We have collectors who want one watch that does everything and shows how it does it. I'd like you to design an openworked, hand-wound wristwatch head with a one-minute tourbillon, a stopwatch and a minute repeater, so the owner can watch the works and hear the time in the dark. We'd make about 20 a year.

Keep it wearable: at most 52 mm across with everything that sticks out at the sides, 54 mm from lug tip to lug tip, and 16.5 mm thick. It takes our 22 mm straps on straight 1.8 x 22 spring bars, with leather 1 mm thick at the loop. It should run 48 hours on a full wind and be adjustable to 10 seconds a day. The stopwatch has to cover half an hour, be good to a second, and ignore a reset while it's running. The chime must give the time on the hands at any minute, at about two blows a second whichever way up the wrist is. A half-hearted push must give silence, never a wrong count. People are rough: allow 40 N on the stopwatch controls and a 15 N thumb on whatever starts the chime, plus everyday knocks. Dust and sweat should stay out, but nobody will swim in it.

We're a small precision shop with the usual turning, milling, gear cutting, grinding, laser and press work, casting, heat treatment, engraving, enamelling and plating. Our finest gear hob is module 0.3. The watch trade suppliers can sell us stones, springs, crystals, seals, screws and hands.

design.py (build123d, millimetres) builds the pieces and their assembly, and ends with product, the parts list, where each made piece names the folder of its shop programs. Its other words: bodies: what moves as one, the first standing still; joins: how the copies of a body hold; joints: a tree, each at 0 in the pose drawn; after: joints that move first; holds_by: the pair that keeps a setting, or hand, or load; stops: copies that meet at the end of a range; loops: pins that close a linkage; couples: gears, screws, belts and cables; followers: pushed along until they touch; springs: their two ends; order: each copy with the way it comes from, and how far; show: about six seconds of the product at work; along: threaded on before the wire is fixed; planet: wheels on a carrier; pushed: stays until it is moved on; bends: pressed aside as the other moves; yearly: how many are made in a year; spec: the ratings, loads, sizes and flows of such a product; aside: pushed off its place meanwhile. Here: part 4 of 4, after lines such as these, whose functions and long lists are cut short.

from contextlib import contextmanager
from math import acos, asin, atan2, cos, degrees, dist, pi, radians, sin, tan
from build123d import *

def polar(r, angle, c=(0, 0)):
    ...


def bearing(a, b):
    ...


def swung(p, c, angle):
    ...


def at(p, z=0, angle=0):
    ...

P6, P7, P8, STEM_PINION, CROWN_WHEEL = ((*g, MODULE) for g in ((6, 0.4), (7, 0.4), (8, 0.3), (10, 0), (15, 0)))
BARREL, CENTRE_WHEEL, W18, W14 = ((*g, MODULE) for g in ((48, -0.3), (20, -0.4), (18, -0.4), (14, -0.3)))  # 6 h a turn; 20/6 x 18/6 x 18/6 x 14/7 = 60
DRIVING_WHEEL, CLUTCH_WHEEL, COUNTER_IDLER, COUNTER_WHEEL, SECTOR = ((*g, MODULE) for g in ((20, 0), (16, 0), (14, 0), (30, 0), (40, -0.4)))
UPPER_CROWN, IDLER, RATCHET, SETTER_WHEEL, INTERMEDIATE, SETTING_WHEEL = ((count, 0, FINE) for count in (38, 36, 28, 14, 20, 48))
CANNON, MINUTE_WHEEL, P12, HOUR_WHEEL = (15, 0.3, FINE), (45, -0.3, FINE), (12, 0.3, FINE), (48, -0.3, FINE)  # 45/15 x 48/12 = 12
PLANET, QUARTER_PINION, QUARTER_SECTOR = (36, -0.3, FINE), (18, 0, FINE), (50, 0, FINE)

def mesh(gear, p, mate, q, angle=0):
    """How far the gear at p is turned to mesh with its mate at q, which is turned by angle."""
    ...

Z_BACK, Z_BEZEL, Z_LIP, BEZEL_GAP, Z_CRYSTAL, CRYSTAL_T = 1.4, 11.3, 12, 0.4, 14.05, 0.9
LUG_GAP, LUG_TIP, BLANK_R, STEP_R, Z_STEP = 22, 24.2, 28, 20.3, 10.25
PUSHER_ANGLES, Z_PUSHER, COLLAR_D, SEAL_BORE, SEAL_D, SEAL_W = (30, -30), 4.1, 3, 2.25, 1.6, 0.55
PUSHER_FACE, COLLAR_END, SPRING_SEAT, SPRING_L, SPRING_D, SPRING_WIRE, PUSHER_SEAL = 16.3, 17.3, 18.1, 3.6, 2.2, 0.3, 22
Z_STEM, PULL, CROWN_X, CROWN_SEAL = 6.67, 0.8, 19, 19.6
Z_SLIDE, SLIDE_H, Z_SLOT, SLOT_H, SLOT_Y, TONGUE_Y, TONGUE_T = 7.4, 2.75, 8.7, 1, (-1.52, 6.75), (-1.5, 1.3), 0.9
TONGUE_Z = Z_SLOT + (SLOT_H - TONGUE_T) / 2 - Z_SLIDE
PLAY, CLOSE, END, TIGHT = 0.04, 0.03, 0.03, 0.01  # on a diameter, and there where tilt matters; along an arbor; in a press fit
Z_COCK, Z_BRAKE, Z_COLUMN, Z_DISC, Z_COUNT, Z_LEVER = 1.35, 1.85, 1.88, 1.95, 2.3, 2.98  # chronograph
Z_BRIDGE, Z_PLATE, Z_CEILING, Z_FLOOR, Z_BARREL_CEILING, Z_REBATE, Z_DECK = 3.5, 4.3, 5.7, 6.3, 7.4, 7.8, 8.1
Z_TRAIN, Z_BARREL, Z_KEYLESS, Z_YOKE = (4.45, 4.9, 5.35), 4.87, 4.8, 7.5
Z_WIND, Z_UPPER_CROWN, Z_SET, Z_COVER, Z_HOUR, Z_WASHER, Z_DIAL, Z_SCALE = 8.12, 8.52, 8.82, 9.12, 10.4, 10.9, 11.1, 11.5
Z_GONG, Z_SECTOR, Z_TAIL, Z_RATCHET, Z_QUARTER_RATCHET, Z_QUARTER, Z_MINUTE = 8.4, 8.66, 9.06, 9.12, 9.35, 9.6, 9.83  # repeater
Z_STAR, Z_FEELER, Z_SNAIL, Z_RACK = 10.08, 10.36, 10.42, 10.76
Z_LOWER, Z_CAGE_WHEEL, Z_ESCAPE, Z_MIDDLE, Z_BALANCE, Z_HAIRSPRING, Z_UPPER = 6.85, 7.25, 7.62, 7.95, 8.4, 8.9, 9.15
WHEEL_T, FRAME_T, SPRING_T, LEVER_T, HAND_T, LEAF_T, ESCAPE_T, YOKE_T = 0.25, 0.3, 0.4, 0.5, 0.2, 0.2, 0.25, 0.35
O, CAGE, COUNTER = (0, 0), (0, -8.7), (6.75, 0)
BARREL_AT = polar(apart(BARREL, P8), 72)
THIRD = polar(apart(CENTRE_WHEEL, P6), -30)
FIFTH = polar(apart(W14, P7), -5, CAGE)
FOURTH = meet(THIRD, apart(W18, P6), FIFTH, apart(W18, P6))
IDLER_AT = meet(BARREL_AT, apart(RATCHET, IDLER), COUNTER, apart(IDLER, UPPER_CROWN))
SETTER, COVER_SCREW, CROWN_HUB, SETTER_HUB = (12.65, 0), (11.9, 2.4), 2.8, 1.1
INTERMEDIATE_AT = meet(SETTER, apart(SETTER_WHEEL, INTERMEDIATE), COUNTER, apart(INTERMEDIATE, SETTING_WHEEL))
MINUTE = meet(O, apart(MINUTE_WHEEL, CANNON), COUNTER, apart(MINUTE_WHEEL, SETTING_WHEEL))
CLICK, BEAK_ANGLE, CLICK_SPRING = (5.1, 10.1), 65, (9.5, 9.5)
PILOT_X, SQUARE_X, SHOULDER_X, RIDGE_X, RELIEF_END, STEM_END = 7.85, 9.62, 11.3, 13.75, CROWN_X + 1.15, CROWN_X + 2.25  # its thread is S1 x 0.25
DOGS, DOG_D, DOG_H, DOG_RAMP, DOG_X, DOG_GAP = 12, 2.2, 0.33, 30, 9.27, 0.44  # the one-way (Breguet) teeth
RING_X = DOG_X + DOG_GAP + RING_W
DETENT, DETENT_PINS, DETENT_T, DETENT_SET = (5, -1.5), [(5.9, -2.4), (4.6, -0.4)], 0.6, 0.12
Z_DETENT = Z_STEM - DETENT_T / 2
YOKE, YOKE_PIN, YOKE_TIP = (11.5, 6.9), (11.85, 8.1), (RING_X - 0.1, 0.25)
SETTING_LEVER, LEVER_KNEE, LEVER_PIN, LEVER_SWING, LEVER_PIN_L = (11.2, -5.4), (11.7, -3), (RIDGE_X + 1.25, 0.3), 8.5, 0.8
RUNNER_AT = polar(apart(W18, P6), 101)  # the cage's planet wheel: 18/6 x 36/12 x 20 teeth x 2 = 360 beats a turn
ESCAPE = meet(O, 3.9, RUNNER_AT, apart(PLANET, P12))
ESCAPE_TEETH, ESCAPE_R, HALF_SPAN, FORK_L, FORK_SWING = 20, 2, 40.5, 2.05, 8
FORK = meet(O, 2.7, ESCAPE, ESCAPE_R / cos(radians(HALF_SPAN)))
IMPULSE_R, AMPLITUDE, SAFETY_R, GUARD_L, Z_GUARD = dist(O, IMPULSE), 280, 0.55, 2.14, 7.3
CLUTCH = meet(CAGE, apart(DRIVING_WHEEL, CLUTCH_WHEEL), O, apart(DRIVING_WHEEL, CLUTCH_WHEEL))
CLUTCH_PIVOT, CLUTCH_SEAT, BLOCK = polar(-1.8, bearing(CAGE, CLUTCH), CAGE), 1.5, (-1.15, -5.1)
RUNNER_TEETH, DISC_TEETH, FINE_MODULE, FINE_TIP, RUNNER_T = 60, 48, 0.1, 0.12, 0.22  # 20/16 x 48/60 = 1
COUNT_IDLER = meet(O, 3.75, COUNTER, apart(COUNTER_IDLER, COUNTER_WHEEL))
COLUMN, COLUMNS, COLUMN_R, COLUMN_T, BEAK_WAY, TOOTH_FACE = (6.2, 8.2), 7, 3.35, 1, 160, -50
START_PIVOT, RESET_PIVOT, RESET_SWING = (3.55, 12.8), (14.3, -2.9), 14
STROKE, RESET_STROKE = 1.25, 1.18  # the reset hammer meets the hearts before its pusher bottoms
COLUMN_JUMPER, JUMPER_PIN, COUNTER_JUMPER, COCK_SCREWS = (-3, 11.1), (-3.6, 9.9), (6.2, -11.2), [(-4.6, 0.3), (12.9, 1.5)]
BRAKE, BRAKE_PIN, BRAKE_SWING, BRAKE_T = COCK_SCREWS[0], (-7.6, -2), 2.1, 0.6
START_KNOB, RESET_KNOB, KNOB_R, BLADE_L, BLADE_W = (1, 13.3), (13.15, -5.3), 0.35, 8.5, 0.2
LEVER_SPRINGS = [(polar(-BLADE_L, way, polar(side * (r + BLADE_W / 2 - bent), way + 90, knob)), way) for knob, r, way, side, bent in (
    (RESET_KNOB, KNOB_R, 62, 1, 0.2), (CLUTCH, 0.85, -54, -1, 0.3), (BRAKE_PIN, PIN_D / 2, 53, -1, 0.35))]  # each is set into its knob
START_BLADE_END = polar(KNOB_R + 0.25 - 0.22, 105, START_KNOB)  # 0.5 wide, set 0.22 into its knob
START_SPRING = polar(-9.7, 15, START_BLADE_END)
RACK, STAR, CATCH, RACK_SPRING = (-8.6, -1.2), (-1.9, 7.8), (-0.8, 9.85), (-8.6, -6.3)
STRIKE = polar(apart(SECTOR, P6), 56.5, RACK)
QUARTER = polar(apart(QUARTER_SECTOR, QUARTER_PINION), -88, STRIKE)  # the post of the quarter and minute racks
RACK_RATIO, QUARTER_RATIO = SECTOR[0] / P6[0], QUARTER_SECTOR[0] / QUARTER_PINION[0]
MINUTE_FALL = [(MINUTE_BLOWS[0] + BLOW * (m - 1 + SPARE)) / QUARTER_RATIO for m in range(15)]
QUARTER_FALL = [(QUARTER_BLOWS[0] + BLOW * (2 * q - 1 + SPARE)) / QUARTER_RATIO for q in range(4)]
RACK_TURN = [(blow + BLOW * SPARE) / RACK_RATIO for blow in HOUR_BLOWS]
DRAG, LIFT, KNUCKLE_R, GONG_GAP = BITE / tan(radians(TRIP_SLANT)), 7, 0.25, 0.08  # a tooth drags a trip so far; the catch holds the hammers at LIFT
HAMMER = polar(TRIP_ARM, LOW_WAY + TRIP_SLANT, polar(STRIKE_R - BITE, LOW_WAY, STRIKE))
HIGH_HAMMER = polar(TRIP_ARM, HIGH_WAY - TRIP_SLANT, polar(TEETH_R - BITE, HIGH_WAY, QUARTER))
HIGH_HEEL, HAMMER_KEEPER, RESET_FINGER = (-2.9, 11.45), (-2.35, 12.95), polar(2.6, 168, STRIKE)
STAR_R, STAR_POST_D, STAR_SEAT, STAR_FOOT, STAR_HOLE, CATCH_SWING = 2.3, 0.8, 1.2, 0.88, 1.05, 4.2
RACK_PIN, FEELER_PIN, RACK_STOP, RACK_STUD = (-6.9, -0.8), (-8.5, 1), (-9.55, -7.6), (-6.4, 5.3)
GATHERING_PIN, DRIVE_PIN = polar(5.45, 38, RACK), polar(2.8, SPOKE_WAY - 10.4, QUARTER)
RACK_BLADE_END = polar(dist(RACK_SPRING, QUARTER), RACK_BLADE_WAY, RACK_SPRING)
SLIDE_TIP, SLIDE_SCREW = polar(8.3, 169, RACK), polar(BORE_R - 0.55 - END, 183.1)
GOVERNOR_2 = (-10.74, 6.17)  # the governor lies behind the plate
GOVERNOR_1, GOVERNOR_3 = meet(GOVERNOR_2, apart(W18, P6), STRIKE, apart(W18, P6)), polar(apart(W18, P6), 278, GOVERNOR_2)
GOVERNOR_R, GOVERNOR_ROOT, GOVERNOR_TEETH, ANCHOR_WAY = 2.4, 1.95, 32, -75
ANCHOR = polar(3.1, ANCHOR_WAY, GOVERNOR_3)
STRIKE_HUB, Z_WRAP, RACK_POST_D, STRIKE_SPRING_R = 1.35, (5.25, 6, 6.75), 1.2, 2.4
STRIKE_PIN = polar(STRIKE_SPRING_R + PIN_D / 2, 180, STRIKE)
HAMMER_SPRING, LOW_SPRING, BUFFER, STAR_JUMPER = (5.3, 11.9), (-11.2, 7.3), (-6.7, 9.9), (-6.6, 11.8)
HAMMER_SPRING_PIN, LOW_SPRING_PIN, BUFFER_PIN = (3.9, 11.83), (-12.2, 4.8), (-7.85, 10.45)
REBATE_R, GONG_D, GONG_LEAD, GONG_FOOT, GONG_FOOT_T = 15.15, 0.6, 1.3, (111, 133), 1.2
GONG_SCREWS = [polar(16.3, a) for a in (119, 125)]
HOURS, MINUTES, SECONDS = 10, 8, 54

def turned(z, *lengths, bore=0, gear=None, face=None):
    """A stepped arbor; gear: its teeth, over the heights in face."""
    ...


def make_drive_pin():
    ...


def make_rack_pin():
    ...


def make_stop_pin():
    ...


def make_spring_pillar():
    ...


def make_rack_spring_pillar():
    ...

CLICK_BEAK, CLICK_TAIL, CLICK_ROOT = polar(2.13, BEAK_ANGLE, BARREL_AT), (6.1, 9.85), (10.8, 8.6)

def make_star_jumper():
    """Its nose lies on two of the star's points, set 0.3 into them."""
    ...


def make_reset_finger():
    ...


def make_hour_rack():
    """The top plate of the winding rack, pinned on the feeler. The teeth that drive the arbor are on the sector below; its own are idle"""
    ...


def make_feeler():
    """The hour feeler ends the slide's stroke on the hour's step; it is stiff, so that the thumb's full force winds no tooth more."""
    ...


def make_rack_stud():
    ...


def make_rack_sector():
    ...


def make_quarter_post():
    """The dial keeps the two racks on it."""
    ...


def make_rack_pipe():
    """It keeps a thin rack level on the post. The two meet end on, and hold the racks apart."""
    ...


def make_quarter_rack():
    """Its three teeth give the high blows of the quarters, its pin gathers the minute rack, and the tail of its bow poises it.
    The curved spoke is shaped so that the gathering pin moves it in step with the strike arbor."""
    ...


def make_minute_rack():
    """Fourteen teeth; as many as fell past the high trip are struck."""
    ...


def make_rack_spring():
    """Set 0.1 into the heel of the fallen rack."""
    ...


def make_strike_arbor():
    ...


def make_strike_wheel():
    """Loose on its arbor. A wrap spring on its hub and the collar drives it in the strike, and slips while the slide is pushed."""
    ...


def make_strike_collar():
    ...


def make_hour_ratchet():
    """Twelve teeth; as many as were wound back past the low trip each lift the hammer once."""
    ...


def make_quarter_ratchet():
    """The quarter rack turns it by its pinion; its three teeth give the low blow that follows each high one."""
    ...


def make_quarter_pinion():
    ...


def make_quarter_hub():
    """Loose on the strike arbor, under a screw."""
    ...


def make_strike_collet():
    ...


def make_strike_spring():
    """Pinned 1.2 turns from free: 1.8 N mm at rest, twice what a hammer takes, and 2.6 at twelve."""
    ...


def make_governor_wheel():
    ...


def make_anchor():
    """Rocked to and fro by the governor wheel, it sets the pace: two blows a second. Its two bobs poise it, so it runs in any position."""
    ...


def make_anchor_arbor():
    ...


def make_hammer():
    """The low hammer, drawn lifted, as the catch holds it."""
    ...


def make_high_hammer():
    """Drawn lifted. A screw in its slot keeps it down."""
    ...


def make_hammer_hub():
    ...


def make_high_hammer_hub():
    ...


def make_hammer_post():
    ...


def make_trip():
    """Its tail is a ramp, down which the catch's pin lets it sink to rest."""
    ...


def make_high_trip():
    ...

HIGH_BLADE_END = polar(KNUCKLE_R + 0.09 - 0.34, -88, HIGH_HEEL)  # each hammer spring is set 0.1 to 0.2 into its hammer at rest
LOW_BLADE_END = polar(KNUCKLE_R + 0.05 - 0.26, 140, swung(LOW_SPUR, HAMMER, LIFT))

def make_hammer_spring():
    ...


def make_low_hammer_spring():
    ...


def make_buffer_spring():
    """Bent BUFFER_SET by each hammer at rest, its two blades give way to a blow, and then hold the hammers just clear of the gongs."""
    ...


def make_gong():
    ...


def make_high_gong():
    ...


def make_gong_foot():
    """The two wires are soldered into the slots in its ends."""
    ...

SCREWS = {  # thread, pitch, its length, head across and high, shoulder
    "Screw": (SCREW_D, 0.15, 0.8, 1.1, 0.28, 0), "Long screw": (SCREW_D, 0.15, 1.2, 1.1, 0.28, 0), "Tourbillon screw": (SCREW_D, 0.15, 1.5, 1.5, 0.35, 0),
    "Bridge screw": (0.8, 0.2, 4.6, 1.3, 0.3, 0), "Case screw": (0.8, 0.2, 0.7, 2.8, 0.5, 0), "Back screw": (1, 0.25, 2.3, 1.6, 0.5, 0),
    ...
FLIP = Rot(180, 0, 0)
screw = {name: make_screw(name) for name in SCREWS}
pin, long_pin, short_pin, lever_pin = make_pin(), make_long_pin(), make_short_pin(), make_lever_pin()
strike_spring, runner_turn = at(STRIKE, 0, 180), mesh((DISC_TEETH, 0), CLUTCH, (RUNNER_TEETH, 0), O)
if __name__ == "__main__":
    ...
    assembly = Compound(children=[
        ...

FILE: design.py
        at(RACK, Z_SECTOR) * make_rack_sector(),  # Rack sector-1
        at(RACK, Z_RACK) * make_hour_rack(),  # Hour rack-1
        at(RACK_PIN, Z_SECTOR) * make_rack_pin(),  # Rack pin-1
        at(RACK, Z_FEELER) * make_feeler(),  # Feeler-1
        at(RACK_STUD) * make_rack_stud(),  # Rack stud-1
        at(FEELER_PIN, Z_RACK + WHEEL_T - 0.6) * short_pin,  # Feeler pin-1
        at(RACK_STOP, Z_MINUTE + LEAF_T - 3) * make_stop_pin(),  # Stop pin-1
        at(QUARTER) * make_quarter_post(),  # Quarter post-1
        at(QUARTER, Z_QUARTER) * make_quarter_rack(),  # Quarter rack-1
        at(QUARTER, Z_MINUTE) * make_minute_rack(),  # Minute rack-1
        *[place * make_rack_pipe() for place in (at(QUARTER, Z_QUARTER + LEAF_T) * FLIP, at(QUARTER, Z_MINUTE))],  # Rack pipe
        at(DRIVE_PIN, Z_QUARTER) * make_drive_pin(),  # Drive pin-1
        at(GATHERING_PIN, Z_QUARTER + LEAF_T - 1.2) * pin,  # Gathering pin-1
        at(RACK_SPRING, Z_DECK) * make_rack_spring_pillar(),  # Rack spring pillar-1
        *[at(RACK_SPRING, Z_QUARTER + k * LEAF_T) * make_rack_spring() for k in (0, 1)],  # Rack spring
        at(STAR_JUMPER, Z_DECK) * make_spring_pillar(),  # Spring pillar-1
        at(STAR_JUMPER, Z_STAR + END) * make_star_jumper(),  # Star jumper-1
        at(STRIKE, 0, mesh(P6, STRIKE, SECTOR, RACK)) * make_strike_arbor(),  # Strike arbor-1
        at(STRIKE) * make_strike_wheel(),  # Strike wheel-1
        at(STRIKE) * make_strike_collar(),  # Strike collar-1
        at(STRIKE) * turned(Z_WRAP[0], (STRIKE_HUB + 0.2, Z_WRAP[2]), bore=STRIKE_HUB - 4 * TIGHT),  # Wrap spring-1
        at(STRIKE, Z_WIND) * make_reset_finger(),  # Reset finger-1
        at(STRIKE, Z_RATCHET) * make_hour_ratchet(),  # Hour ratchet-1
        at(STRIKE) * make_quarter_hub(),  # Quarter hub-1
        at(STRIKE, Z_QUARTER_RATCHET) * make_quarter_ratchet(),  # Quarter ratchet-1

        at(STRIKE, Z_QUARTER_RATCHET + LEAF_T, mesh(QUARTER_PINION, STRIKE, QUARTER_SECTOR, QUARTER)) * make_quarter_pinion(),  # Quarter pinion-1
        strike_spring * make_strike_collet(),  # Strike collet-1
        strike_spring * at(O, Z_LEVER - 0.4) * make_strike_spring(),  # Strike spring-1
        at(STRIKE_PIN, Z_BRIDGE + 0.5 - 1.2) * pin,  # Spring pin-1
        at(GOVERNOR_3, Z_TRAIN[0], ANCHOR_WAY + 6) * make_governor_wheel(),  # Governor wheel-1
        at(ANCHOR) * make_anchor_arbor(),  # Anchor arbor-1
        at(ANCHOR, Z_TRAIN[0] - 0.05) * make_anchor(),  # Anchor-1
        at(HAMMER, Z_WIND) * make_hammer(),  # Hammer-1
        at(HAMMER) * make_hammer_hub(),  # Hammer hub-1
        at(HAMMER, Z_RATCHET - 0.02) * make_trip(),  # Trip-1
        at(HIGH_HAMMER) * make_hammer_post(),  # Hammer post-1
        at(HIGH_HAMMER, Z_WIND) * make_high_hammer(),  # High hammer-1
        at(HIGH_HAMMER) * make_high_hammer_hub(),  # High hammer hub-1
        at(HIGH_HAMMER, Z_QUARTER - 0.02) * make_high_trip(),  # High trip-1
        at(HAMMER_SPRING, Z_DECK) * make_hammer_spring(),  # Hammer spring-1
        at(LOW_SPRING, Z_DECK) * make_low_hammer_spring(),  # Low hammer spring-1
        *[at(q, Z_DECK - 0.7) * pin for q in (HAMMER_SPRING_PIN, BUFFER_PIN)],  # Spring pin
        *[at(q, z) * pin for q, z in ((YOKE_PIN, Z_YOKE - 0.85), (LOW_SPRING_PIN, Z_DECK - 0.7))],  # Spring pin
        at(BUFFER, Z_DECK) * make_buffer_spring(),  # Buffer spring-1
        at(O, Z_REBATE) * make_gong_foot(),  # Gong foot-1
        make_gong(),  # Gong-1
        make_high_gong(),  # High gong-1
        *[at(q, z, 45) * screw["Screw"] for q, z in ((CLICK_SPRING, Z_DECK + LEAF_T), (STAR_JUMPER, Z_STAR + END + LEAF_T))],  # Screw
        at(COUNTER_JUMPER, Z_COUNT + 0.1) * FLIP * screw["Screw"],  # Screw-3
        at(SLIDE_SCREW, Z_SLIDE + TONGUE_Z + TONGUE_T) * screw["Screw"],  # Screw-4
        *[at(q, z, 50) * screw["Spring screw"] for q, z in ((COVER_SCREW, Z_COVER + SPRING_T), (YOKE, Z_YOKE + YOKE_T))],  # Spring screw
        *[at(q, Z_BRIDGE - SPRING_T) * FLIP * screw["Spring screw"] for q, _ in LEVER_SPRINGS],  # Spring screw
        at(INTERMEDIATE_AT, Z_COVER + SPRING_T, 90) * screw["Spring screw"],  # Spring screw-6
        *[at(q, Z_DECK + LEVER_T, 80) * screw["Long screw"] for q in (BUFFER, HAMMER_SPRING, LOW_SPRING)],  # Long screw
        *[at(q, Z_COCK) * FLIP * screw["Long screw"] for q in COCK_SCREWS],  # Long screw
        at(DETENT, Z_DETENT + DETENT_T) * screw["Long screw"],  # Long screw-6
        *[at(q, Z_BRIDGE - LEVER_T) * FLIP * screw["Long screw"] for q in (COLUMN_JUMPER, START_SPRING)],  # Long screw
        at(RACK_SPRING, Z_QUARTER + 2 * LEAF_T, 80) * screw["Long screw"],  # Long screw-9
        *[at(q, Z_REBATE + GONG_FOOT_T) * screw["Gong screw"] for q in GONG_SCREWS],  # Gong screw
        *[at(q, Z_DECK, 80) * screw["Shoulder screw"] for q in (CLICK, HAMMER_KEEPER)],  # Shoulder screw
        *[at(q, Z_BRIDGE) * FLIP * screw["Lever screw"] for q in (CLUTCH_PIVOT, START_PIVOT, RESET_PIVOT)],  # Lever screw
        at(IDLER_AT, Z_DECK) * screw["Wheel screw"],  # Wheel screw-1
        at(CLUTCH, Z_LEVER) * FLIP * screw["Clutch screw"],  # Clutch screw-1
        at(RACK, Z_RACK + END, 20) * screw["Rack screw"],  # Rack screw-1
        at(STRIKE, Z_MINUTE, 110) * screw["Arbor screw"],  # Arbor screw-1
        at(HAMMER, Z_DECK, 130) * screw["Hammer screw"],  # Hammer screw-1
        at(CATCH, Z_DECK, 70) * screw["Catch screw"],  # Catch screw-1
        at(COUNT_IDLER, Z_BRIDGE) * FLIP * screw["Long shoulder screw"],  # Long shoulder screw-1
        at(COLUMN, Z_BRIDGE) * FLIP * screw["Column screw"],  # Column screw-1
    ])


# ---------------------------------------------------------------- the product
def one(names):
    """Copies by name: "Pin" is Pin-1, "Pin 2 3" are Pin-2 and Pin-3."""
    found = []
    for name in names.split(", "):
        words = name.split()
        found += [" ".join(w for w in words if not w.isdigit()) + "-" + k for k in [w for w in words if w.isdigit()] or "1"]
    return found


def made(material, finish, names, **more):
    return {n: {"folder": n.lower().replace(" ", "_"), "material": material, "finish": finish, **more} for n in names.split(", ")}


def bought(what, material, finish, names, **more):
    return {n: {"bought": what, "material": material, "finish": finish, **more} for n in names.split(", ")}


def joined(how, host, guests):
    return [[g, one(host)[0], how] for g in one(guests)]


def hinge(name, p, z, on="frame", **more):
    return {"name": name, "type": "hinge", "on": on, "moves": name, "at": [*p, z], "axis": [0, 0, 1], **more}


def caged(p):
    return CAGE[0] + p[0], CAGE[1] + p[1]


def geared(follows, gear, drive, mate, between, sign=-1):
    return {"follows": follows, "drive": drive, "ratio": sign * mate[0] / gear[0], "between": one(between)}


def spring(name, foot, body, end, z):
    return {"copy": one(name)[0], "from": ["frame", [*foot, z]], "to": [body, [*end, z]]}


def put(way, *names, travel=14):
    """One step for each entry; a name that starts with @ is a group."""
    return [{"put": [n] if n[0] == "@" else one(n), "from": way, "travel": travel} for n in names]


def group(name, first, *rest):
    return [{"group": name, "steps": [{"put": one(first)}, *[step for more in rest for step in more]]}]


def wound(name):
    return [{"put": one(name), "in_place": "wound"}]


UP, DOWN, OUT = [0, 0, 1], [0, 0, -1], [1, 0, 0]
PUSH = [[*polar(1, a), 0] for a in PUSHER_ANGLES]
RACK_SWING = RACK_TURN[HOURS - 1]
SLIDE_SWING, SLIDE_FULL = ((bearing(O, SLIDE_TIP) - bearing(O, swung(SLIDE_TIP, RACK, -turn))) % 360 for turn in (RACK_SWING, RACK_TURN[-1]))
CASE, STEEL, STAINLESS, SPRING, BRASS, TURNED_BRASS = "stainless steel 316", "stainless steel 420", "stainless spring steel 301", "spring steel", "brass C260", "brass C360"

product = {
    "name": "Openworked tourbillon chronograph with minute repeater",
    "yearly": 20,
    "pieces": {
        **made(CASE, "silver", "Middle, Bezel, Back, Crown, Pusher, Pusher collar, Slide"),
        **made("nickel silver", "silver", "Crown tube"),
        **made(SPRING, "steel", "Pusher spring, Gong, High gong, Gong foot"),
        **made("nickel silver", "steel", "Scale"),
        **made("nickel silver", "nickel", "Main plate, Seconds track, Counter disc, Chronograph bridge, Counter tube, Rack hub, Rack pipe, Quarter hub, Hour pipe, "
               "Dial support, Minute hub, Hammer hub, High hammer hub, Tourbillon pillar, Spring pillar, Rack spring pillar, Cover pillar, Chronograph pillar, Jumper pillar"),
        **made("nickel silver", "blackened steel", "Train bridge"),
        **made(BRASS, "gold", "Centre wheel, Train wheel, Fifth wheel, Governor wheel, Driving wheel, Clutch wheel, Counter wheel"),
        **made("phosphor bronze", "gold", "Balance, Inertia weight, Runner, Clutch disc"),
        **made(STAINLESS, "gold", "Upper crown wheel, Winding wheel, Ratchet wheel, Rack stud"),
        **made(TURNED_BRASS, "brass", "Barrel lid, Fixed wheel, Dial foot, Strike collet, Clutch hub, Counter idler, Hand pipe, Star hub"),
        **made(TURNED_BRASS, "blackened steel", "Barrel"),
        **made(STEEL, "steel", "Barrel arbor, Centre arbor, Third pinion, Fourth pinion, Fifth pinion, Stem, Winding pinion, Sliding pinion, Crown wheel, Setting pinion, "
               "Setting post, Setting stud, Minute post, Cage pinion, Cage pivot, Cage pillar, Cage spacer, Planet pinion, Fork arbor, Balance staff, "
               "Rack post, Quarter post, Star post, Hammer post, Strike arbor, Strike wheel, Strike collar, Anchor arbor"),
        **made(STEEL, "steel", "Escape arbor", folder="fork_arbor"),
        **made("stainless steel 304", "steel", "Cannon pinion", set=True),
        **made(STAINLESS, "silver", "Hour hand, Minute hand, Sweep hand, Counter hand, Seconds hand, Tourbillon bridge, Upper frame, Hour rack, Quarter rack"),
        **made(SPRING, "polished steel", "Escape wheel, Escape pinion, Pallet fork, Guard, Start lever, Reset hammer, Clutch lever, Brake, Column wheel, Column ratchet, "
               "Heart, Finger, Anchor, Trip, High trip, Quarter pinion, Quarter snail, Setting lever"),
        **made(SPRING, "steel", "Hour wheel, Minute pinion, Cannon leaves, Setter wheel, Intermediate wheel, Snail, Minute snail, Minute rack, Winding lever, Hammer"),
        **made(SPRING, "blackened steel", "Lower frame, Escape bridge, Planet wheel, Counterpoise, Setting cover, Setting wheel, Minute wheel, Star, "
               "Star driver, Catch, Reset finger, Rack sector, Hour ratchet, Quarter ratchet, High hammer, Click, Feeler"),
        **made(SPRING, "steel", "Click spring, Star jumper, Rack spring, Low hammer spring, Buffer spring, Detent, Lever spring, Start spring, Column jumper, "
               "Counter jumper", flexible=True),
        **made(SPRING, "blackened steel", "Hammer spring, Yoke", flexible=True),
        **made(STAINLESS, "steel", "Barrel pin, Runner arbor, Counter arbor, Rack pin, Stop pin, Drive pin, Lever pin"),
        **made(STAINLESS, "steel", "Steady pin", folder="long_pin"),
        **made(STAINLESS, "steel", "Beak pin, Brake pin, Column pin, Spring pin, Blade pin, Detent pin, Catch pin, Gathering pin", folder="pin"),
        **made(STAINLESS, "steel", "Banking pin, Stud, Weight pin, Feeler pin", folder="short_pin"),
        **bought("sapphire watch crystal 34.6 x 0.9", "glass", "clear", "Crystal"),
        **bought("sapphire watch crystal 30 x 0.9", "glass", "clear", "Back crystal"),
        **bought("sapphire glass 33.9 x 0.4, pierced by its grinder", "glass", "clear", "Dial"),
        "Back seal": {"bought": "ORING 34x0.6"}, "Bezel seal": {"bought": "ORING 35.5x0.5"}, "Seal": {"bought": "ORING 1.6x0.4"},
        **bought("ruby hole jewel 0.7 x 0.2 x 0.3", "glass", "#a01838 plastic", "Plate jewel, Bridge jewel, Cage jewel"),
        **bought("ruby hole jewel 1.2 x 0.55 x 0.3", "glass", "#a01838 plastic", "Large jewel"),
        **bought("ruby hole jewel 1.2 x 0.4 x 0.3", "glass", "#a01838 plastic", "Arbor jewel"),
        **bought("ruby impulse pin 0.39", "glass", "#a01838 plastic", "Impulse pin"),
        **bought("ruby pallet stone 0.25 x 0.25", "glass", "#a01838 plastic", "Pallet stone"),
        **bought("sprung shock setting 1.5 with ruby hole jewel 0.14 and cap jewel", "brass", "nickel", "Shock setting"),
        **bought("watch mainspring 1.65 x 0.12 x 380", "spring steel", "steel", "Mainspring", flexible=True),
        **bought("watch mainspring 0.8 x 0.11 x 76", "spring steel", "steel", "Strike spring", flexible=True),
        **bought("Nivarox self-compensating hairspring with collet, vibrated to 3 Hz", "spring steel", "steel", "Hairspring", flexible=True),
        **bought("close-wound left-hand spring, wire 0.1, bore 1.31 x 1.5", "spring steel", "steel", "Wrap spring", flexible=True),
        **bought("curved friction foil 2 x 0.6", "phosphor bronze", "brass", "Friction foil", flexible=True),
        **bought("curved dial washer 3.2 x 2.3", "phosphor bronze", "nickel", "Dial washer", flexible=True),

        **bought("disc spring 1.7 x 0.9 x 0.09, 0.13 high", "spring steel", "steel", "Catch washer", flexible=True),
        **{n: {"bought": f"slotted watch {n.lower()} S{d} x {length}", "material": "steel", "finish": "gold" if n == "Dial screw" else "polished steel",
               "threads": [{"male": True, "d": d, "pitch": pitch, "from": [0, 0, 0], "to": [0, 0, -length]}]} for n, (d, pitch, length, *_) in SCREWS.items()},
    },
    "bodies": {name: one(copies) for name, copies in {
        "frame": "Middle", "crown": "Crown, Stem, Seal", "sliding pinion": "Sliding pinion", "winding pinion": "Winding pinion",
        "setting lever": "Setting lever, Lever pin, Release screw", "crown wheel": "Crown wheel, Upper crown wheel", "winding wheel": "Winding wheel",
        "arbor": "Barrel arbor, Ratchet wheel, Mainspring", "click": "Click", "barrel": "Barrel, Barrel lid, Barrel pin",
        "centre": "Centre arbor, Centre wheel, Cannon pinion, Cannon leaves, Quarter snail, Minute snail, Minute hand", "third": "Third pinion, Train wheel",
        "fourth": "Fourth pinion, Train wheel 2", "fifth": "Fifth pinion, Fifth wheel",
        "cage": "Cage pinion, Lower frame, Escape bridge, Upper frame, Cage pivot, Cage pillar 1 2 3, Cage spacer 1 2 3, Cage screw 1 2 3, Cage jewel 1 2 3 4 5, "
                "Large jewel 4, Shock setting 1 2, Counterpoise, Banking pin, Stud, Seconds hand, Driving wheel",
        "planet": "Planet pinion, Planet wheel", "escape": "Escape arbor, Escape pinion, Escape wheel", "fork": "Fork arbor, Pallet fork, Pallet stone 1 2, Guard",
        "balance": "Balance staff, Impulse pin, Balance, Weight pin 1 2 3, Inertia weight 1 2 3, Hairspring",
        "minute": "Minute hub, Minute wheel, Minute pinion, Star driver", "hour": "Hour pipe, Hour wheel, Hour hand", "setting wheel": "Setting wheel",
        "intermediate": "Intermediate wheel", "setter": "Setting pinion, Setter wheel",
        "start": "Pusher, Pusher screw, Seal 2", "reset": "Pusher 2, Pusher screw 2, Seal 3", "start lever": "Start lever", "reset hammer": "Reset hammer",
        "column": "Column ratchet, Column wheel, Column pin", "clutch lever": "Clutch lever, Beak pin, Clutch screw", "clutch": "Clutch hub, Clutch wheel, Clutch disc",
        "brake": "Brake, Brake pin", "runner": "Runner arbor, Runner, Finger, Heart, Hand pipe, Sweep hand", "counter idler": "Counter idler",
        "counter": "Counter arbor, Counter wheel, Heart 2, Hand pipe 2, Counter hand",
        "slide": "Slide, Screw 4", "rack": "Rack hub, Winding lever, Rack sector, Hour rack, Rack pin, Feeler, Rack stud, Feeler pin, Gathering pin",
        "catch": "Catch, Catch pin, Star post", "star": "Star hub, Star, Snail",
        "strike": "Strike arbor, Hour ratchet, Reset finger, Arbor screw, Strike wheel, Strike collar, Wrap spring, Strike collet, Strike spring",
        "governor 1": "Third pinion 2, Train wheel 3",
        "governor 2": "Fourth pinion 2, Train wheel 4", "governor 3": "Fifth pinion 2, Governor wheel", "anchor": "Anchor arbor, Anchor",
        "quarter pinion": "Quarter hub, Quarter pinion, Quarter ratchet", "quarter rack": "Quarter rack, Rack pipe, Drive pin", "minute rack": "Minute rack, Rack pipe 2",
        "hammer": "Hammer, Hammer hub, Trip", "high hammer": "High hammer, High hammer hub, High trip"}.items()},
    "joins": [
        *[j for host, guests in {
            "Middle": "Bezel, Crown tube, Pusher collar 1 2", "Setting lever": "Lever pin",
            "Main plate": "Plate jewel 1 2 3 4 5 6 7, Steady pin 1 2, Dial foot 1 2, Dial support 1 2, Counter tube, Minute post, Fixed wheel, Tourbillon pillar 1 2, "
                          "Rack post, Quarter post, Hammer post, Setting post, Stop pin, Spring pillar, Rack spring pillar, Cover pillar, Detent pin 1 2, Spring pin 2 3 4 5",
            "Detent": "Detent pin 1 2", "Hammer spring": "Spring pin 2", "Buffer spring": "Spring pin 3", "Yoke": "Spring pin 4",
            "Low hammer spring": "Spring pin 5", "Stop pin": "Rack spring 1 2", "Crown wheel": "Upper crown wheel", "Setting pinion": "Setter wheel",
            "Start spring": "Blade pin", "Column jumper": "Blade pin 2", **{f"Lever spring {k}": f"Blade pin {k + 2}" for k in (1, 2, 3)},
            "Train bridge": "Bridge jewel 1 2 3 4 5 6 7, Large jewel 1 2, Chronograph pillar 1 2, Jumper pillar, Spring pin, Blade pin 1 2 3 4 5",
            "Tourbillon bridge": "Large jewel 3", "Chronograph bridge": "Arbor jewel 1 2", "Barrel": "Barrel lid, Barrel pin", "Barrel arbor": "Ratchet wheel",
            "Centre arbor": "Centre wheel", "Cannon pinion": "Cannon leaves, Quarter snail, Minute snail, Minute hand", "Hour pipe": "Hour wheel, Hour hand",
            "Minute hub": "Minute wheel, Star driver, Minute pinion",
            "Third pinion": "Train wheel", "Fourth pinion": "Train wheel 2", "Fifth pinion": "Fifth wheel",
            "Third pinion 2": "Train wheel 3", "Fourth pinion 2": "Train wheel 4", "Fifth pinion 2": "Governor wheel",
            "Cage pinion": "Lower frame, Shock setting, Driving wheel", "Lower frame": "Cage pillar 1 2 3, Cage jewel 1 2, Large jewel 4",
            "Cage pillar 3": "Counterpoise", "Escape bridge": "Cage jewel 3 4 5, Banking pin", "Upper frame": "Cage pivot, Stud",
            "Cage pivot": "Shock setting 2, Seconds hand", "Planet pinion": "Planet wheel", "Escape arbor": "Escape pinion, Escape wheel", "Fork arbor": "Pallet fork, Guard",
            "Balance staff": "Balance, Hairspring", **{f"Weight pin {k}": f"Balance, Inertia weight {k}" for k in (1, 2, 3)},
            "Clutch hub": "Clutch wheel, Clutch disc", "Clutch lever": "Beak pin", "Brake": "Brake pin", "Column pin": "Column wheel, Column ratchet",
            "Runner arbor": "Runner, Finger, Heart, Hand pipe", "Counter arbor": "Counter wheel, Heart 2, Hand pipe 2", "Hand pipe": "Sweep hand", "Hand pipe 2": "Counter hand",
            "Rack hub": "Winding lever, Rack sector, Feeler", "Rack pin": "Winding lever, Rack sector, Feeler, Hour rack", "Feeler pin": "Feeler, Hour rack",
            "Hour rack": "Rack stud", "Hairspring": "Stud", "Catch": "Star post, Catch pin", "Star hub": "Star, Snail", "Rack sector": "Gathering pin",
            "Quarter hub": "Quarter pinion, Quarter ratchet", "Quarter rack": "Rack pipe, Drive pin", "Minute rack": "Rack pipe 2",
            "Hammer hub": "Hammer, Trip", "High hammer hub": "High hammer, High trip",
            "Strike arbor": "Hour ratchet, Reset finger, Strike collar, Strike collet", "Anchor arbor": "Anchor"}.items() for j in joined("press", host, guests)],
        # the cannon pinion's dents slip under the crown, and the wrap spring grips one way only
        *joined("crimp", "Centre arbor", "Cannon pinion"), *joined("clamp", "Wrap spring", "Strike wheel, Strike collar"),
        *joined("solder", "Gong foot", "Gong, High gong"),
        *joined("glue", "Bezel", "Crystal"), *joined("glue", "Back", "Back crystal"), *joined("glue", "Balance staff", "Impulse pin"),
        *joined("glue", "Pallet fork", "Pallet stone 1 2"), *joined("glue", "Dial", "Scale, Seconds track, Counter disc"),
        # these two springs are hooked in their arbors and looped over their pins
        *joined("press", "Mainspring", "Barrel arbor, Barrel pin"), *joined("press", "Strike spring", "Strike collet, Spring pin")],
    "joints": [
        {"name": "crown", "type": "turn-slide", "on": "frame", "moves": "crown", "at": [RIDGE_X + 2, 0, Z_STEM], "axis": OUT, "range": [0, PULL],
         "holds_by": one("Detent, Stem")},
        {"name": "sliding pinion", "type": "slide", "on": "crown", "moves": "sliding pinion", "at": [RING_X, 0, Z_STEM], "axis": OUT, "range": [0, 2 * DOG_H - DOG_GAP],
         "holds_by": one("Yoke, Sliding pinion")},
        {**hinge("winding pinion", (DOG_X, 0), Z_STEM), "axis": OUT}, hinge("setting lever", SETTING_LEVER, Z_YOKE, range=[-LEVER_SWING, 0]),
        hinge("crown wheel", COUNTER, Z_WIND), hinge("winding wheel", IDLER_AT, Z_WIND), hinge("arbor", BARREL_AT, Z_FLOOR, "barrel", flexes="Mainspring-1"),
        hinge("click", CLICK, Z_WIND, range=[-12, 0]), hinge("barrel", BARREL_AT, Z_FLOOR),
        hinge("centre", O, Z_FLOOR), hinge("third", THIRD, Z_TRAIN[1]), hinge("fourth", FOURTH, Z_TRAIN[1]), hinge("fifth", FIFTH, Z_TRAIN[1]),
        hinge("cage", CAGE, Z_LOWER), hinge("planet", caged(RUNNER_AT), Z_ESCAPE, "cage"), hinge("escape", caged(ESCAPE), Z_ESCAPE, "cage"),
        hinge("fork", caged(FORK), Z_ESCAPE, "cage", range=[-FORK_SWING, FORK_SWING]),
        hinge("balance", CAGE, Z_BALANCE, "cage", range=[-300, 300], flexes="Hairspring-1"),
        hinge("minute", MINUTE, Z_SET), hinge("hour", O, Z_HOUR), hinge("setting wheel", COUNTER, Z_SET), hinge("setter", SETTER, Z_SET),
        hinge("intermediate", INTERMEDIATE_AT, Z_SET),
        *[{"name": name, "type": "slide", "on": "frame", "moves": name, "at": [*polar(20, a), Z_PUSHER], "axis": [*polar(-1, a), 0], "range": [0, stroke], **more}
          for name, a, stroke, more in zip(("start", "reset"), PUSHER_ANGLES, (STROKE, RESET_STROKE), ({}, {"after": {"start": STROKE}}))],
        hinge("start lever", START_PIVOT, Z_LEVER, range=[-8, 0]), hinge("reset hammer", RESET_PIVOT, Z_LEVER, range=[-RESET_SWING, 0]),
        hinge("column", COLUMN, Z_LEVER, holds_by=one("Column jumper, Column ratchet")), hinge("brake", BRAKE, Z_COUNT, range=[-BRAKE_SWING, 0]),
        hinge("clutch lever", CLUTCH_PIVOT, Z_LEVER, range=[0, 3.5]), hinge("clutch", CLUTCH, Z_COUNT, "clutch lever"),
        hinge("runner", O, Z_COUNT), hinge("counter idler", COUNT_IDLER, Z_COUNT), hinge("counter", COUNTER, Z_COUNT, holds_by=one("Counter jumper, Counter wheel")),
        # the hour snail ends the slide's range: 14.9 degrees, or 5.6 mm, with the star at twelve
        hinge("slide", O, Z_SLOT, range=[-SLIDE_FULL, 0], after={"star": -30 * (12 - HOURS)}), hinge("rack", RACK, Z_SECTOR, range=[-RACK_TURN[-1], 0]),
        hinge("quarter rack", QUARTER, Z_QUARTER, range=[-QUARTER_FALL[-1], 0]), hinge("minute rack", QUARTER, Z_MINUTE, range=[-MINUTE_FALL[-1], 0]),
        hinge("quarter pinion", STRIKE, Z_QUARTER),
        # the catch's range includes the play of its pivot
        hinge("catch", CATCH, Z_WIND, range=[0, CATCH_SWING + 0.6], holds_by=one("Catch washer, Catch")), hinge("star", STAR, Z_STAR, "catch", holds_by=one("Star jumper, Star")),
        hinge("strike", STRIKE, Z_FLOOR, flexes="Strike spring-1"),
        hinge("governor 1", GOVERNOR_1, Z_TRAIN[1]), hinge("governor 2", GOVERNOR_2, Z_TRAIN[1]), hinge("governor 3", GOVERNOR_3, Z_TRAIN[1]),
        # a hammer rests on the buffer, LIFT from where the catch holds it; in a blow it flies a degree further, to its gong
        hinge("anchor", ANCHOR, Z_TRAIN[1], range=[-15, 15]), hinge("hammer", HAMMER, Z_WIND, range=[-LIFT, 0.5]), hinge("high hammer", HIGH_HAMMER, Z_WIND, range=[-0.5, LIFT])],
    "loops": [{"between": ["slide", "rack"], "type": "slot", "at": [*SLIDE_TIP, Z_TAIL], "axis": UP, "along": [*polar(1, bearing(O, SLIDE_TIP)), 0]}],
    "couples": [
        geared("crown wheel", CROWN_WHEEL, "winding pinion", STEM_PINION, "Crown wheel, Winding pinion"),
        geared("winding wheel", IDLER, "crown wheel", UPPER_CROWN, "Winding wheel, Upper crown wheel"),
        geared("arbor", RATCHET, "winding wheel", IDLER, "Ratchet wheel, Winding wheel"),
        geared("planet", PLANET, "escape", P12, "Planet wheel, Escape pinion"),
        {**geared("cage", W18, "planet", P6, "Fixed wheel, Planet pinion", 1), "planet": True},
        geared("fifth", W14, "cage", P7, "Fifth wheel, Cage pinion"), geared("fourth", W18, "fifth", P6, "Train wheel 2, Fifth pinion"),
        geared("third", W18, "fourth", P6, "Train wheel, Fourth pinion"), geared("centre", CENTRE_WHEEL, "third", P6, "Centre wheel, Third pinion"),
        geared("barrel", BARREL, "centre", P8, "Barrel, Centre arbor"), geared("minute", MINUTE_WHEEL, "centre", CANNON, "Minute wheel, Cannon leaves"),
        geared("hour", HOUR_WHEEL, "minute", P12, "Hour wheel, Minute pinion"),
        geared("setting wheel", SETTING_WHEEL, "minute", MINUTE_WHEEL, "Setting wheel, Minute wheel"),
        geared("intermediate", INTERMEDIATE, "setting wheel", SETTING_WHEEL, "Intermediate wheel, Setting wheel"),
        geared("setter", SETTER_WHEEL, "intermediate", INTERMEDIATE, "Setter wheel, Intermediate wheel"),
        geared("quarter pinion", QUARTER_PINION, "quarter rack", QUARTER_SECTOR, "Quarter pinion, Quarter rack"),
        geared("clutch", CLUTCH_WHEEL, "cage", DRIVING_WHEEL, "Clutch wheel, Driving wheel"),
        geared("runner", (RUNNER_TEETH, 0), "clutch", (DISC_TEETH, 0), "Runner, Clutch disc"),
        geared("counter", COUNTER_WHEEL, "counter idler", COUNTER_IDLER, "Counter wheel, Counter idler"),
        geared("strike", P6, "rack", SECTOR, "Strike arbor, Rack sector"), geared("governor 1", P6, "strike", W18, "Third pinion 2, Strike wheel"),
        geared("governor 2", P6, "governor 1", W18, "Fourth pinion 2, Train wheel 3"), geared("governor 3", P6, "governor 2", W18, "Fifth pinion 2, Train wheel 4")],
    "followers": [
        {"joint": "fork", "between": one("Pallet fork, Impulse pin"), "pushed": True},
        {"joint": "escape", "between": one("Escape wheel, Pallet stone 1 2"), "toward": 1, "runs_on": 360 / ESCAPE_TEETH},
        {"joint": "winding pinion", "between": one("Winding pinion, Sliding pinion"), "pushed": True},
        {"joint": "setting lever", "between": one("Lever pin, Stem"), "pushed": True},
        {"joint": "click", "between": one("Click, Ratchet wheel"), "toward": 1},
        {"joint": "start lever", "between": one("Start lever, Pusher screw"), "toward": 1},
        {"joint": "reset hammer", "between": one("Reset hammer, Pusher screw 2"), "toward": 1},
        {"joint": "column", "between": one("Column ratchet, Start lever"), "pushed": True},
        {"joint": "clutch lever", "between": one("Beak pin, Column wheel"), "toward": -1},
        {"joint": "brake", "between": one("Brake, Column wheel"), "toward": -1},
        {"joint": "counter idler", "between": one("Counter idler, Finger"), "pushed": True},
        {"joint": "star", "between": one("Star, Star driver"), "pushed": True},
        {"joint": "catch", "between": one("Snail, Feeler"), "pushed": True},
        {"joint": "catch", "between": one("Catch, Reset finger"), "pushed": True},
        {"joint": "anchor", "between": one("Anchor, Governor wheel"), "pushed": True},
        # each rack falls behind the pin that gathers it, until its snail stops it; each trip falls on its teeth, unless the catch holds it up
        {"joint": "quarter rack", "between": one("Quarter rack, Gathering pin, Quarter snail"), "toward": -1},
        {"joint": "minute rack", "between": one("Minute rack, Drive pin, Minute snail"), "toward": -1},
        {"joint": "hammer", "between": one("Trip, Catch pin, Hour ratchet, Quarter ratchet"), "toward": -1},
        {"joint": "high hammer", "between": one("High trip, Star post, Quarter rack, Minute rack"), "toward": 1}],
    "stops": [{"joint": "slide", "at": 0, "between": one("Winding lever, Stop pin")}, {"joint": "slide", "at": -SLIDE_FULL, "between": one("Feeler, Snail")}],
    # these blades, and the lever springs below, are drawn free, into what they press
    "bends": [one(pair) for pair in ("Detent, Stem", "Yoke, Sliding pinion", "Column jumper, Column ratchet", "Counter jumper, Counter wheel", "Star jumper, Star",
                                     "Buffer spring, Hammer", "Buffer spring, High hammer", "Click spring, Click")],
    "springs": [
        *[spring(f"Pusher spring {k}", polar(SPRING_SEAT, a), body, polar(SPRING_SEAT + SPRING_L, a), Z_PUSHER)
          for k, body, a in zip((1, 2), ("start", "reset"), PUSHER_ANGLES)],
        *[spring(f"Lever spring {k}", foot, body, polar(BLADE_L, way, foot), Z_BRIDGE - SPRING_T / 2)
          for k, body, (foot, way) in zip((1, 2, 3), ("reset hammer", "clutch lever", "brake"), LEVER_SPRINGS)],
        spring("Start spring", START_SPRING, "start lever", START_BLADE_END, Z_BRIDGE - LEVER_T / 2),
        spring("Click spring", CLICK_ROOT, "click", (CLICK_TAIL[0] + 0.1, CLICK_TAIL[1] - 0.25), Z_DECK + LEAF_T / 2),
        *[spring(f"Rack spring {k}", RACK_SPRING, body, RACK_BLADE_END, z + LEAF_T / 2) for k, body, z in ((1, "quarter rack", Z_QUARTER), (2, "minute rack", Z_MINUTE))],
        spring("Low hammer spring", LOW_SPRING, "hammer", LOW_BLADE_END, Z_DECK + LEVER_T / 2),
        spring("Hammer spring", HAMMER_SPRING, "high hammer", HIGH_BLADE_END, Z_DECK + LEVER_T / 2)],
    "order": [
        {"put": one("Main plate")},
        *put(DOWN, "Plate jewel 1 2 3 4 5 6 7, Steady pin 1 2"),
        *put(UP, "Dial foot 1 2, Dial support 1 2, Fixed wheel, Tourbillon pillar 1 2, Stop pin, Spring pillar, Rack spring pillar, Cover pillar, Rack post, "
                 "Quarter post, Hammer post, Setting post, Minute post, Detent pin 1 2, Spring pin 2 3 4 5"),
        *group("barrel", "Barrel", put(DOWN, "Barrel pin, Barrel arbor"), wound("Mainspring"), put(DOWN, "Barrel lid")),
        *[g for name, first, parts, way in (
            ("third", "Third pinion", "Train wheel", UP), ("fourth", "Fourth pinion", "Train wheel 2", UP), ("fifth", "Fifth pinion", "Fifth wheel", DOWN),
            ("governor 1", "Third pinion 2", "Train wheel 3", UP), ("governor 2", "Fourth pinion 2", "Train wheel 4", UP),
            ("governor 3", "Fifth pinion 2", "Governor wheel", DOWN), ("anchor", "Anchor arbor", "Anchor", UP), ("catch", "Catch", "Star post, Catch pin", UP),
            ("bridge", "Train bridge", "Bridge jewel 1 2 3 4 5 6 7, Large jewel 1 2", UP), ("tourbillon bridge", "Tourbillon bridge", "Large jewel 3", DOWN),
            ("escape bridge", "Escape bridge", "Cage jewel 3 4 5, Banking pin", UP), ("chronograph bridge", "Chronograph bridge", "Arbor jewel 1 2", UP),
            ("clutch lever", "Clutch lever", "Beak pin", DOWN), ("brake", "Brake", "Brake pin", UP), ("setting lever", "Setting lever", "Lever pin", DOWN),
            ("hammer", "Hammer hub", "Hammer", DOWN), ("high hammer", "High hammer hub", "High hammer", DOWN), ("strike", "Strike arbor", "Reset finger", DOWN),
            ("crown wheel", "Crown wheel", "Upper crown wheel", UP), ("setter", "Setting pinion", "Setter wheel", UP), ("minute", "Minute hub", "Minute wheel", DOWN),
            ("hour", "Hour pipe", "Hour wheel", DOWN), ("minute rack", "Minute rack", "Rack pipe 2", UP),
            ("bezel", "Bezel", "Crystal", UP),
            ("sweep hand", "Hand pipe", "Sweep hand", UP), ("counter hand", "Hand pipe 2", "Counter hand", UP))
          for g in group(name, first, put(way, parts))],
        *group("escape", "Escape arbor", put(UP, "Escape pinion", "Escape wheel")), *put(UP, "@catch", "Catch washer", "Catch screw", "@strike"),

        *put(DOWN, "Strike collar", "Wrap spring"), *group("fork", "Pallet fork", put(UP, "Pallet stone 1 2, Fork arbor"), put(DOWN, "Guard")),
        *put(DOWN, "Centre arbor", "@barrel", "@fourth", "@third", "@fifth", "Centre wheel", "@governor 2", "@governor 1", "@governor 3", "@anchor", "Strike wheel", "@bridge"),
        *put(UP, "Bridge screw 1 2 3 4 5 6 7"),
        *group("top", "Upper frame", put(UP, "Cage pivot, Stud"), put(DOWN, "Shock setting 2")),
        *group("balance", "Balance staff", put(DOWN, "Impulse pin"), put(UP, "Balance", "Weight pin 1 2 3", "Inertia weight 1 2 3, Hairspring")),
        *group("cage", "Lower frame", put(UP, "Cage pillar 1 2 3, Cage jewel 1 2, Large jewel 4", "Counterpoise"), put(DOWN, "Cage pinion, Planet pinion"),
               put(UP, "Shock setting", "Planet wheel", "@escape", "@fork", "@escape bridge", "@balance", "Cage spacer 1 2 3", "@top", "Cage screw 1 2 3")),
        *put(UP, "@cage", "@tourbillon bridge", "Tourbillon screw 1 2", "Winding pinion", "Sliding pinion, Detent", "Long screw 6", "Yoke", "@setting lever", "@crown wheel",
             "Winding wheel", "Ratchet wheel", "Click", "Click spring", "@hammer", "@high hammer", "Hammer spring, Low hammer spring", "Buffer spring",
             "Screw, Spring screw 2, Long screw 1 2 3, Shoulder screw 1 2, Wheel screw", "Setting wheel", "Counter tube", "@setter"),
        *group("cover", "Setting cover", put(DOWN, "Intermediate wheel", "Setting stud"), put(UP, "Spring screw 6")),
        *group("gongs", "Gong foot", put(UP, "Gong", "High gong")),
        *group("cannon", "Cannon pinion", put(DOWN, "Cannon leaves"), put(UP, "Quarter snail", "Minute snail")),
        *group("star", "Star hub", put(DOWN, "Star"), put(UP, "Snail")), *group("rack", "Rack hub", put(UP, "Rack sector", "Winding lever", "Rack pin, Gathering pin")),
        *group("quarter pinion", "Quarter hub", put(UP, "Quarter ratchet", "Quarter pinion")),
        *group("quarter rack", "Quarter rack", put(DOWN, "Rack pipe"), put(UP, "Drive pin")),
        *put(UP, "@cover", "Spring screw", "@gongs", "Gong screw 1 2", "@minute", "@cannon", "@rack", "Hour ratchet", "@quarter pinion", "Arbor screw", "Trip",
             "Hammer screw", "@quarter rack", "Rack spring", "@minute rack", "Rack spring 2", "Long screw 9", "High trip", "Star driver", "Minute pinion",
             "@hour", "Dial washer", "Star jumper", "Screw 2", "@star", "Feeler", "Hour rack", "Feeler pin, Rack stud", "Rack screw"),
        *put(DOWN, "Strike collet, Spring pin, Blade pin 1 2 3 4 5, Chronograph pillar 1 2, Jumper pillar"), *wound("Strike spring"),
        *group("column", "Column ratchet", put(DOWN, "Column wheel", "Column pin")), *group("clutch", "Clutch hub", put(UP, "Clutch wheel"), put(DOWN, "Clutch disc")),
        *group("runner", "Runner arbor", put(UP, "Heart"), put(DOWN, "Finger", "Runner")), *group("counter", "Counter arbor", put(UP, "Heart 2"), put(DOWN, "Counter wheel")),
        *put(DOWN, "Start lever", "Reset hammer", "@clutch lever", "Lever screw 1 2 3", "Column jumper, Lever spring 1 2 3, Start spring",
             "Spring screw 3 4 5, Long screw 7 8", "@column", "Counter idler", "Long shoulder screw, Column screw", "@counter", "Counter jumper", "Screw 3", "@runner", "Driving wheel",
             "@clutch", "Clutch screw", "@brake", "Friction foil", "@chronograph bridge", "Long screw 4 5"),
        *group("middle", "Middle", put(OUT, "Crown tube")), *put(DOWN, "@middle", "Case screw 1 2 3 4 5"), *put([*polar(1, bearing(O, SLIDE_TIP)), 0], "Slide"), *put(UP, "Screw 4"),
        *[step for k, way in enumerate(PUSH, 1) for step in (
            *group(f"pusher {k}", f"Pusher {k}", put(way, f"Seal {k + 1}"), put([-v for v in way], f"Pusher spring {k}", f"Pusher collar {k}", f"Pusher screw {k}")),
            *put(way, f"@pusher {k}"))],
        *group("crown", "Crown", put([-1, 0, 0], "Seal", "Stem")),
        {**put(OUT, "@crown", travel=18)[0], "aside": {name: [0, 0, 0.39] for name in one("Setting lever, Lever pin")}}, *put(DOWN, "Release screw"),
        *group("dial", "Dial", put(UP, "Scale", "Seconds track", "Counter disc")),
        *put(UP, "@dial", "Dial screw 1 2", "@counter hand", "Seconds hand", "Hour hand", "Minute hand", "@sweep hand", "Bezel seal", "@bezel"),
        *group("back", "Back", put(DOWN, "Back crystal"), put(UP, "Back seal")), *put(DOWN, "@back", "Back screw 1 2 3 4 5 6")],
    "show": [{"move": {"balance": AMPLITUDE * (-1) ** k, **move}, "seconds": 1 / 6, "steady": True} for k, move in enumerate([
        *[{"crown.turn": -60 * k} for k in range(1, 5)], *[{"slide": -SLIDE_SWING * k / 4} for k in range(1, 5)],
        *[{"slide": -SLIDE_SWING * (1 - k / 24)} for k in range(1, 25)], *[{"start": STROKE * k / 4} for k in range(1, 5)]])],
    "spec": {"size": [None, 2 * LUG_TIP, Z_CRYSTAL + CRYSTAL_T],
             "work": [{"drive": "start", "by": "finger", "out": "column", "travel": 180 / COLUMNS},
                      {"drive": "slide", "by": "finger", "out": "strike", "travel": RACK_TURN[-1] * RACK_RATIO}],
             "loads": [{"joint": "slide", "newtons": 15}, {"joint": "start", "newtons": 40}, {"joint": "reset", "newtons": 40}]},
}
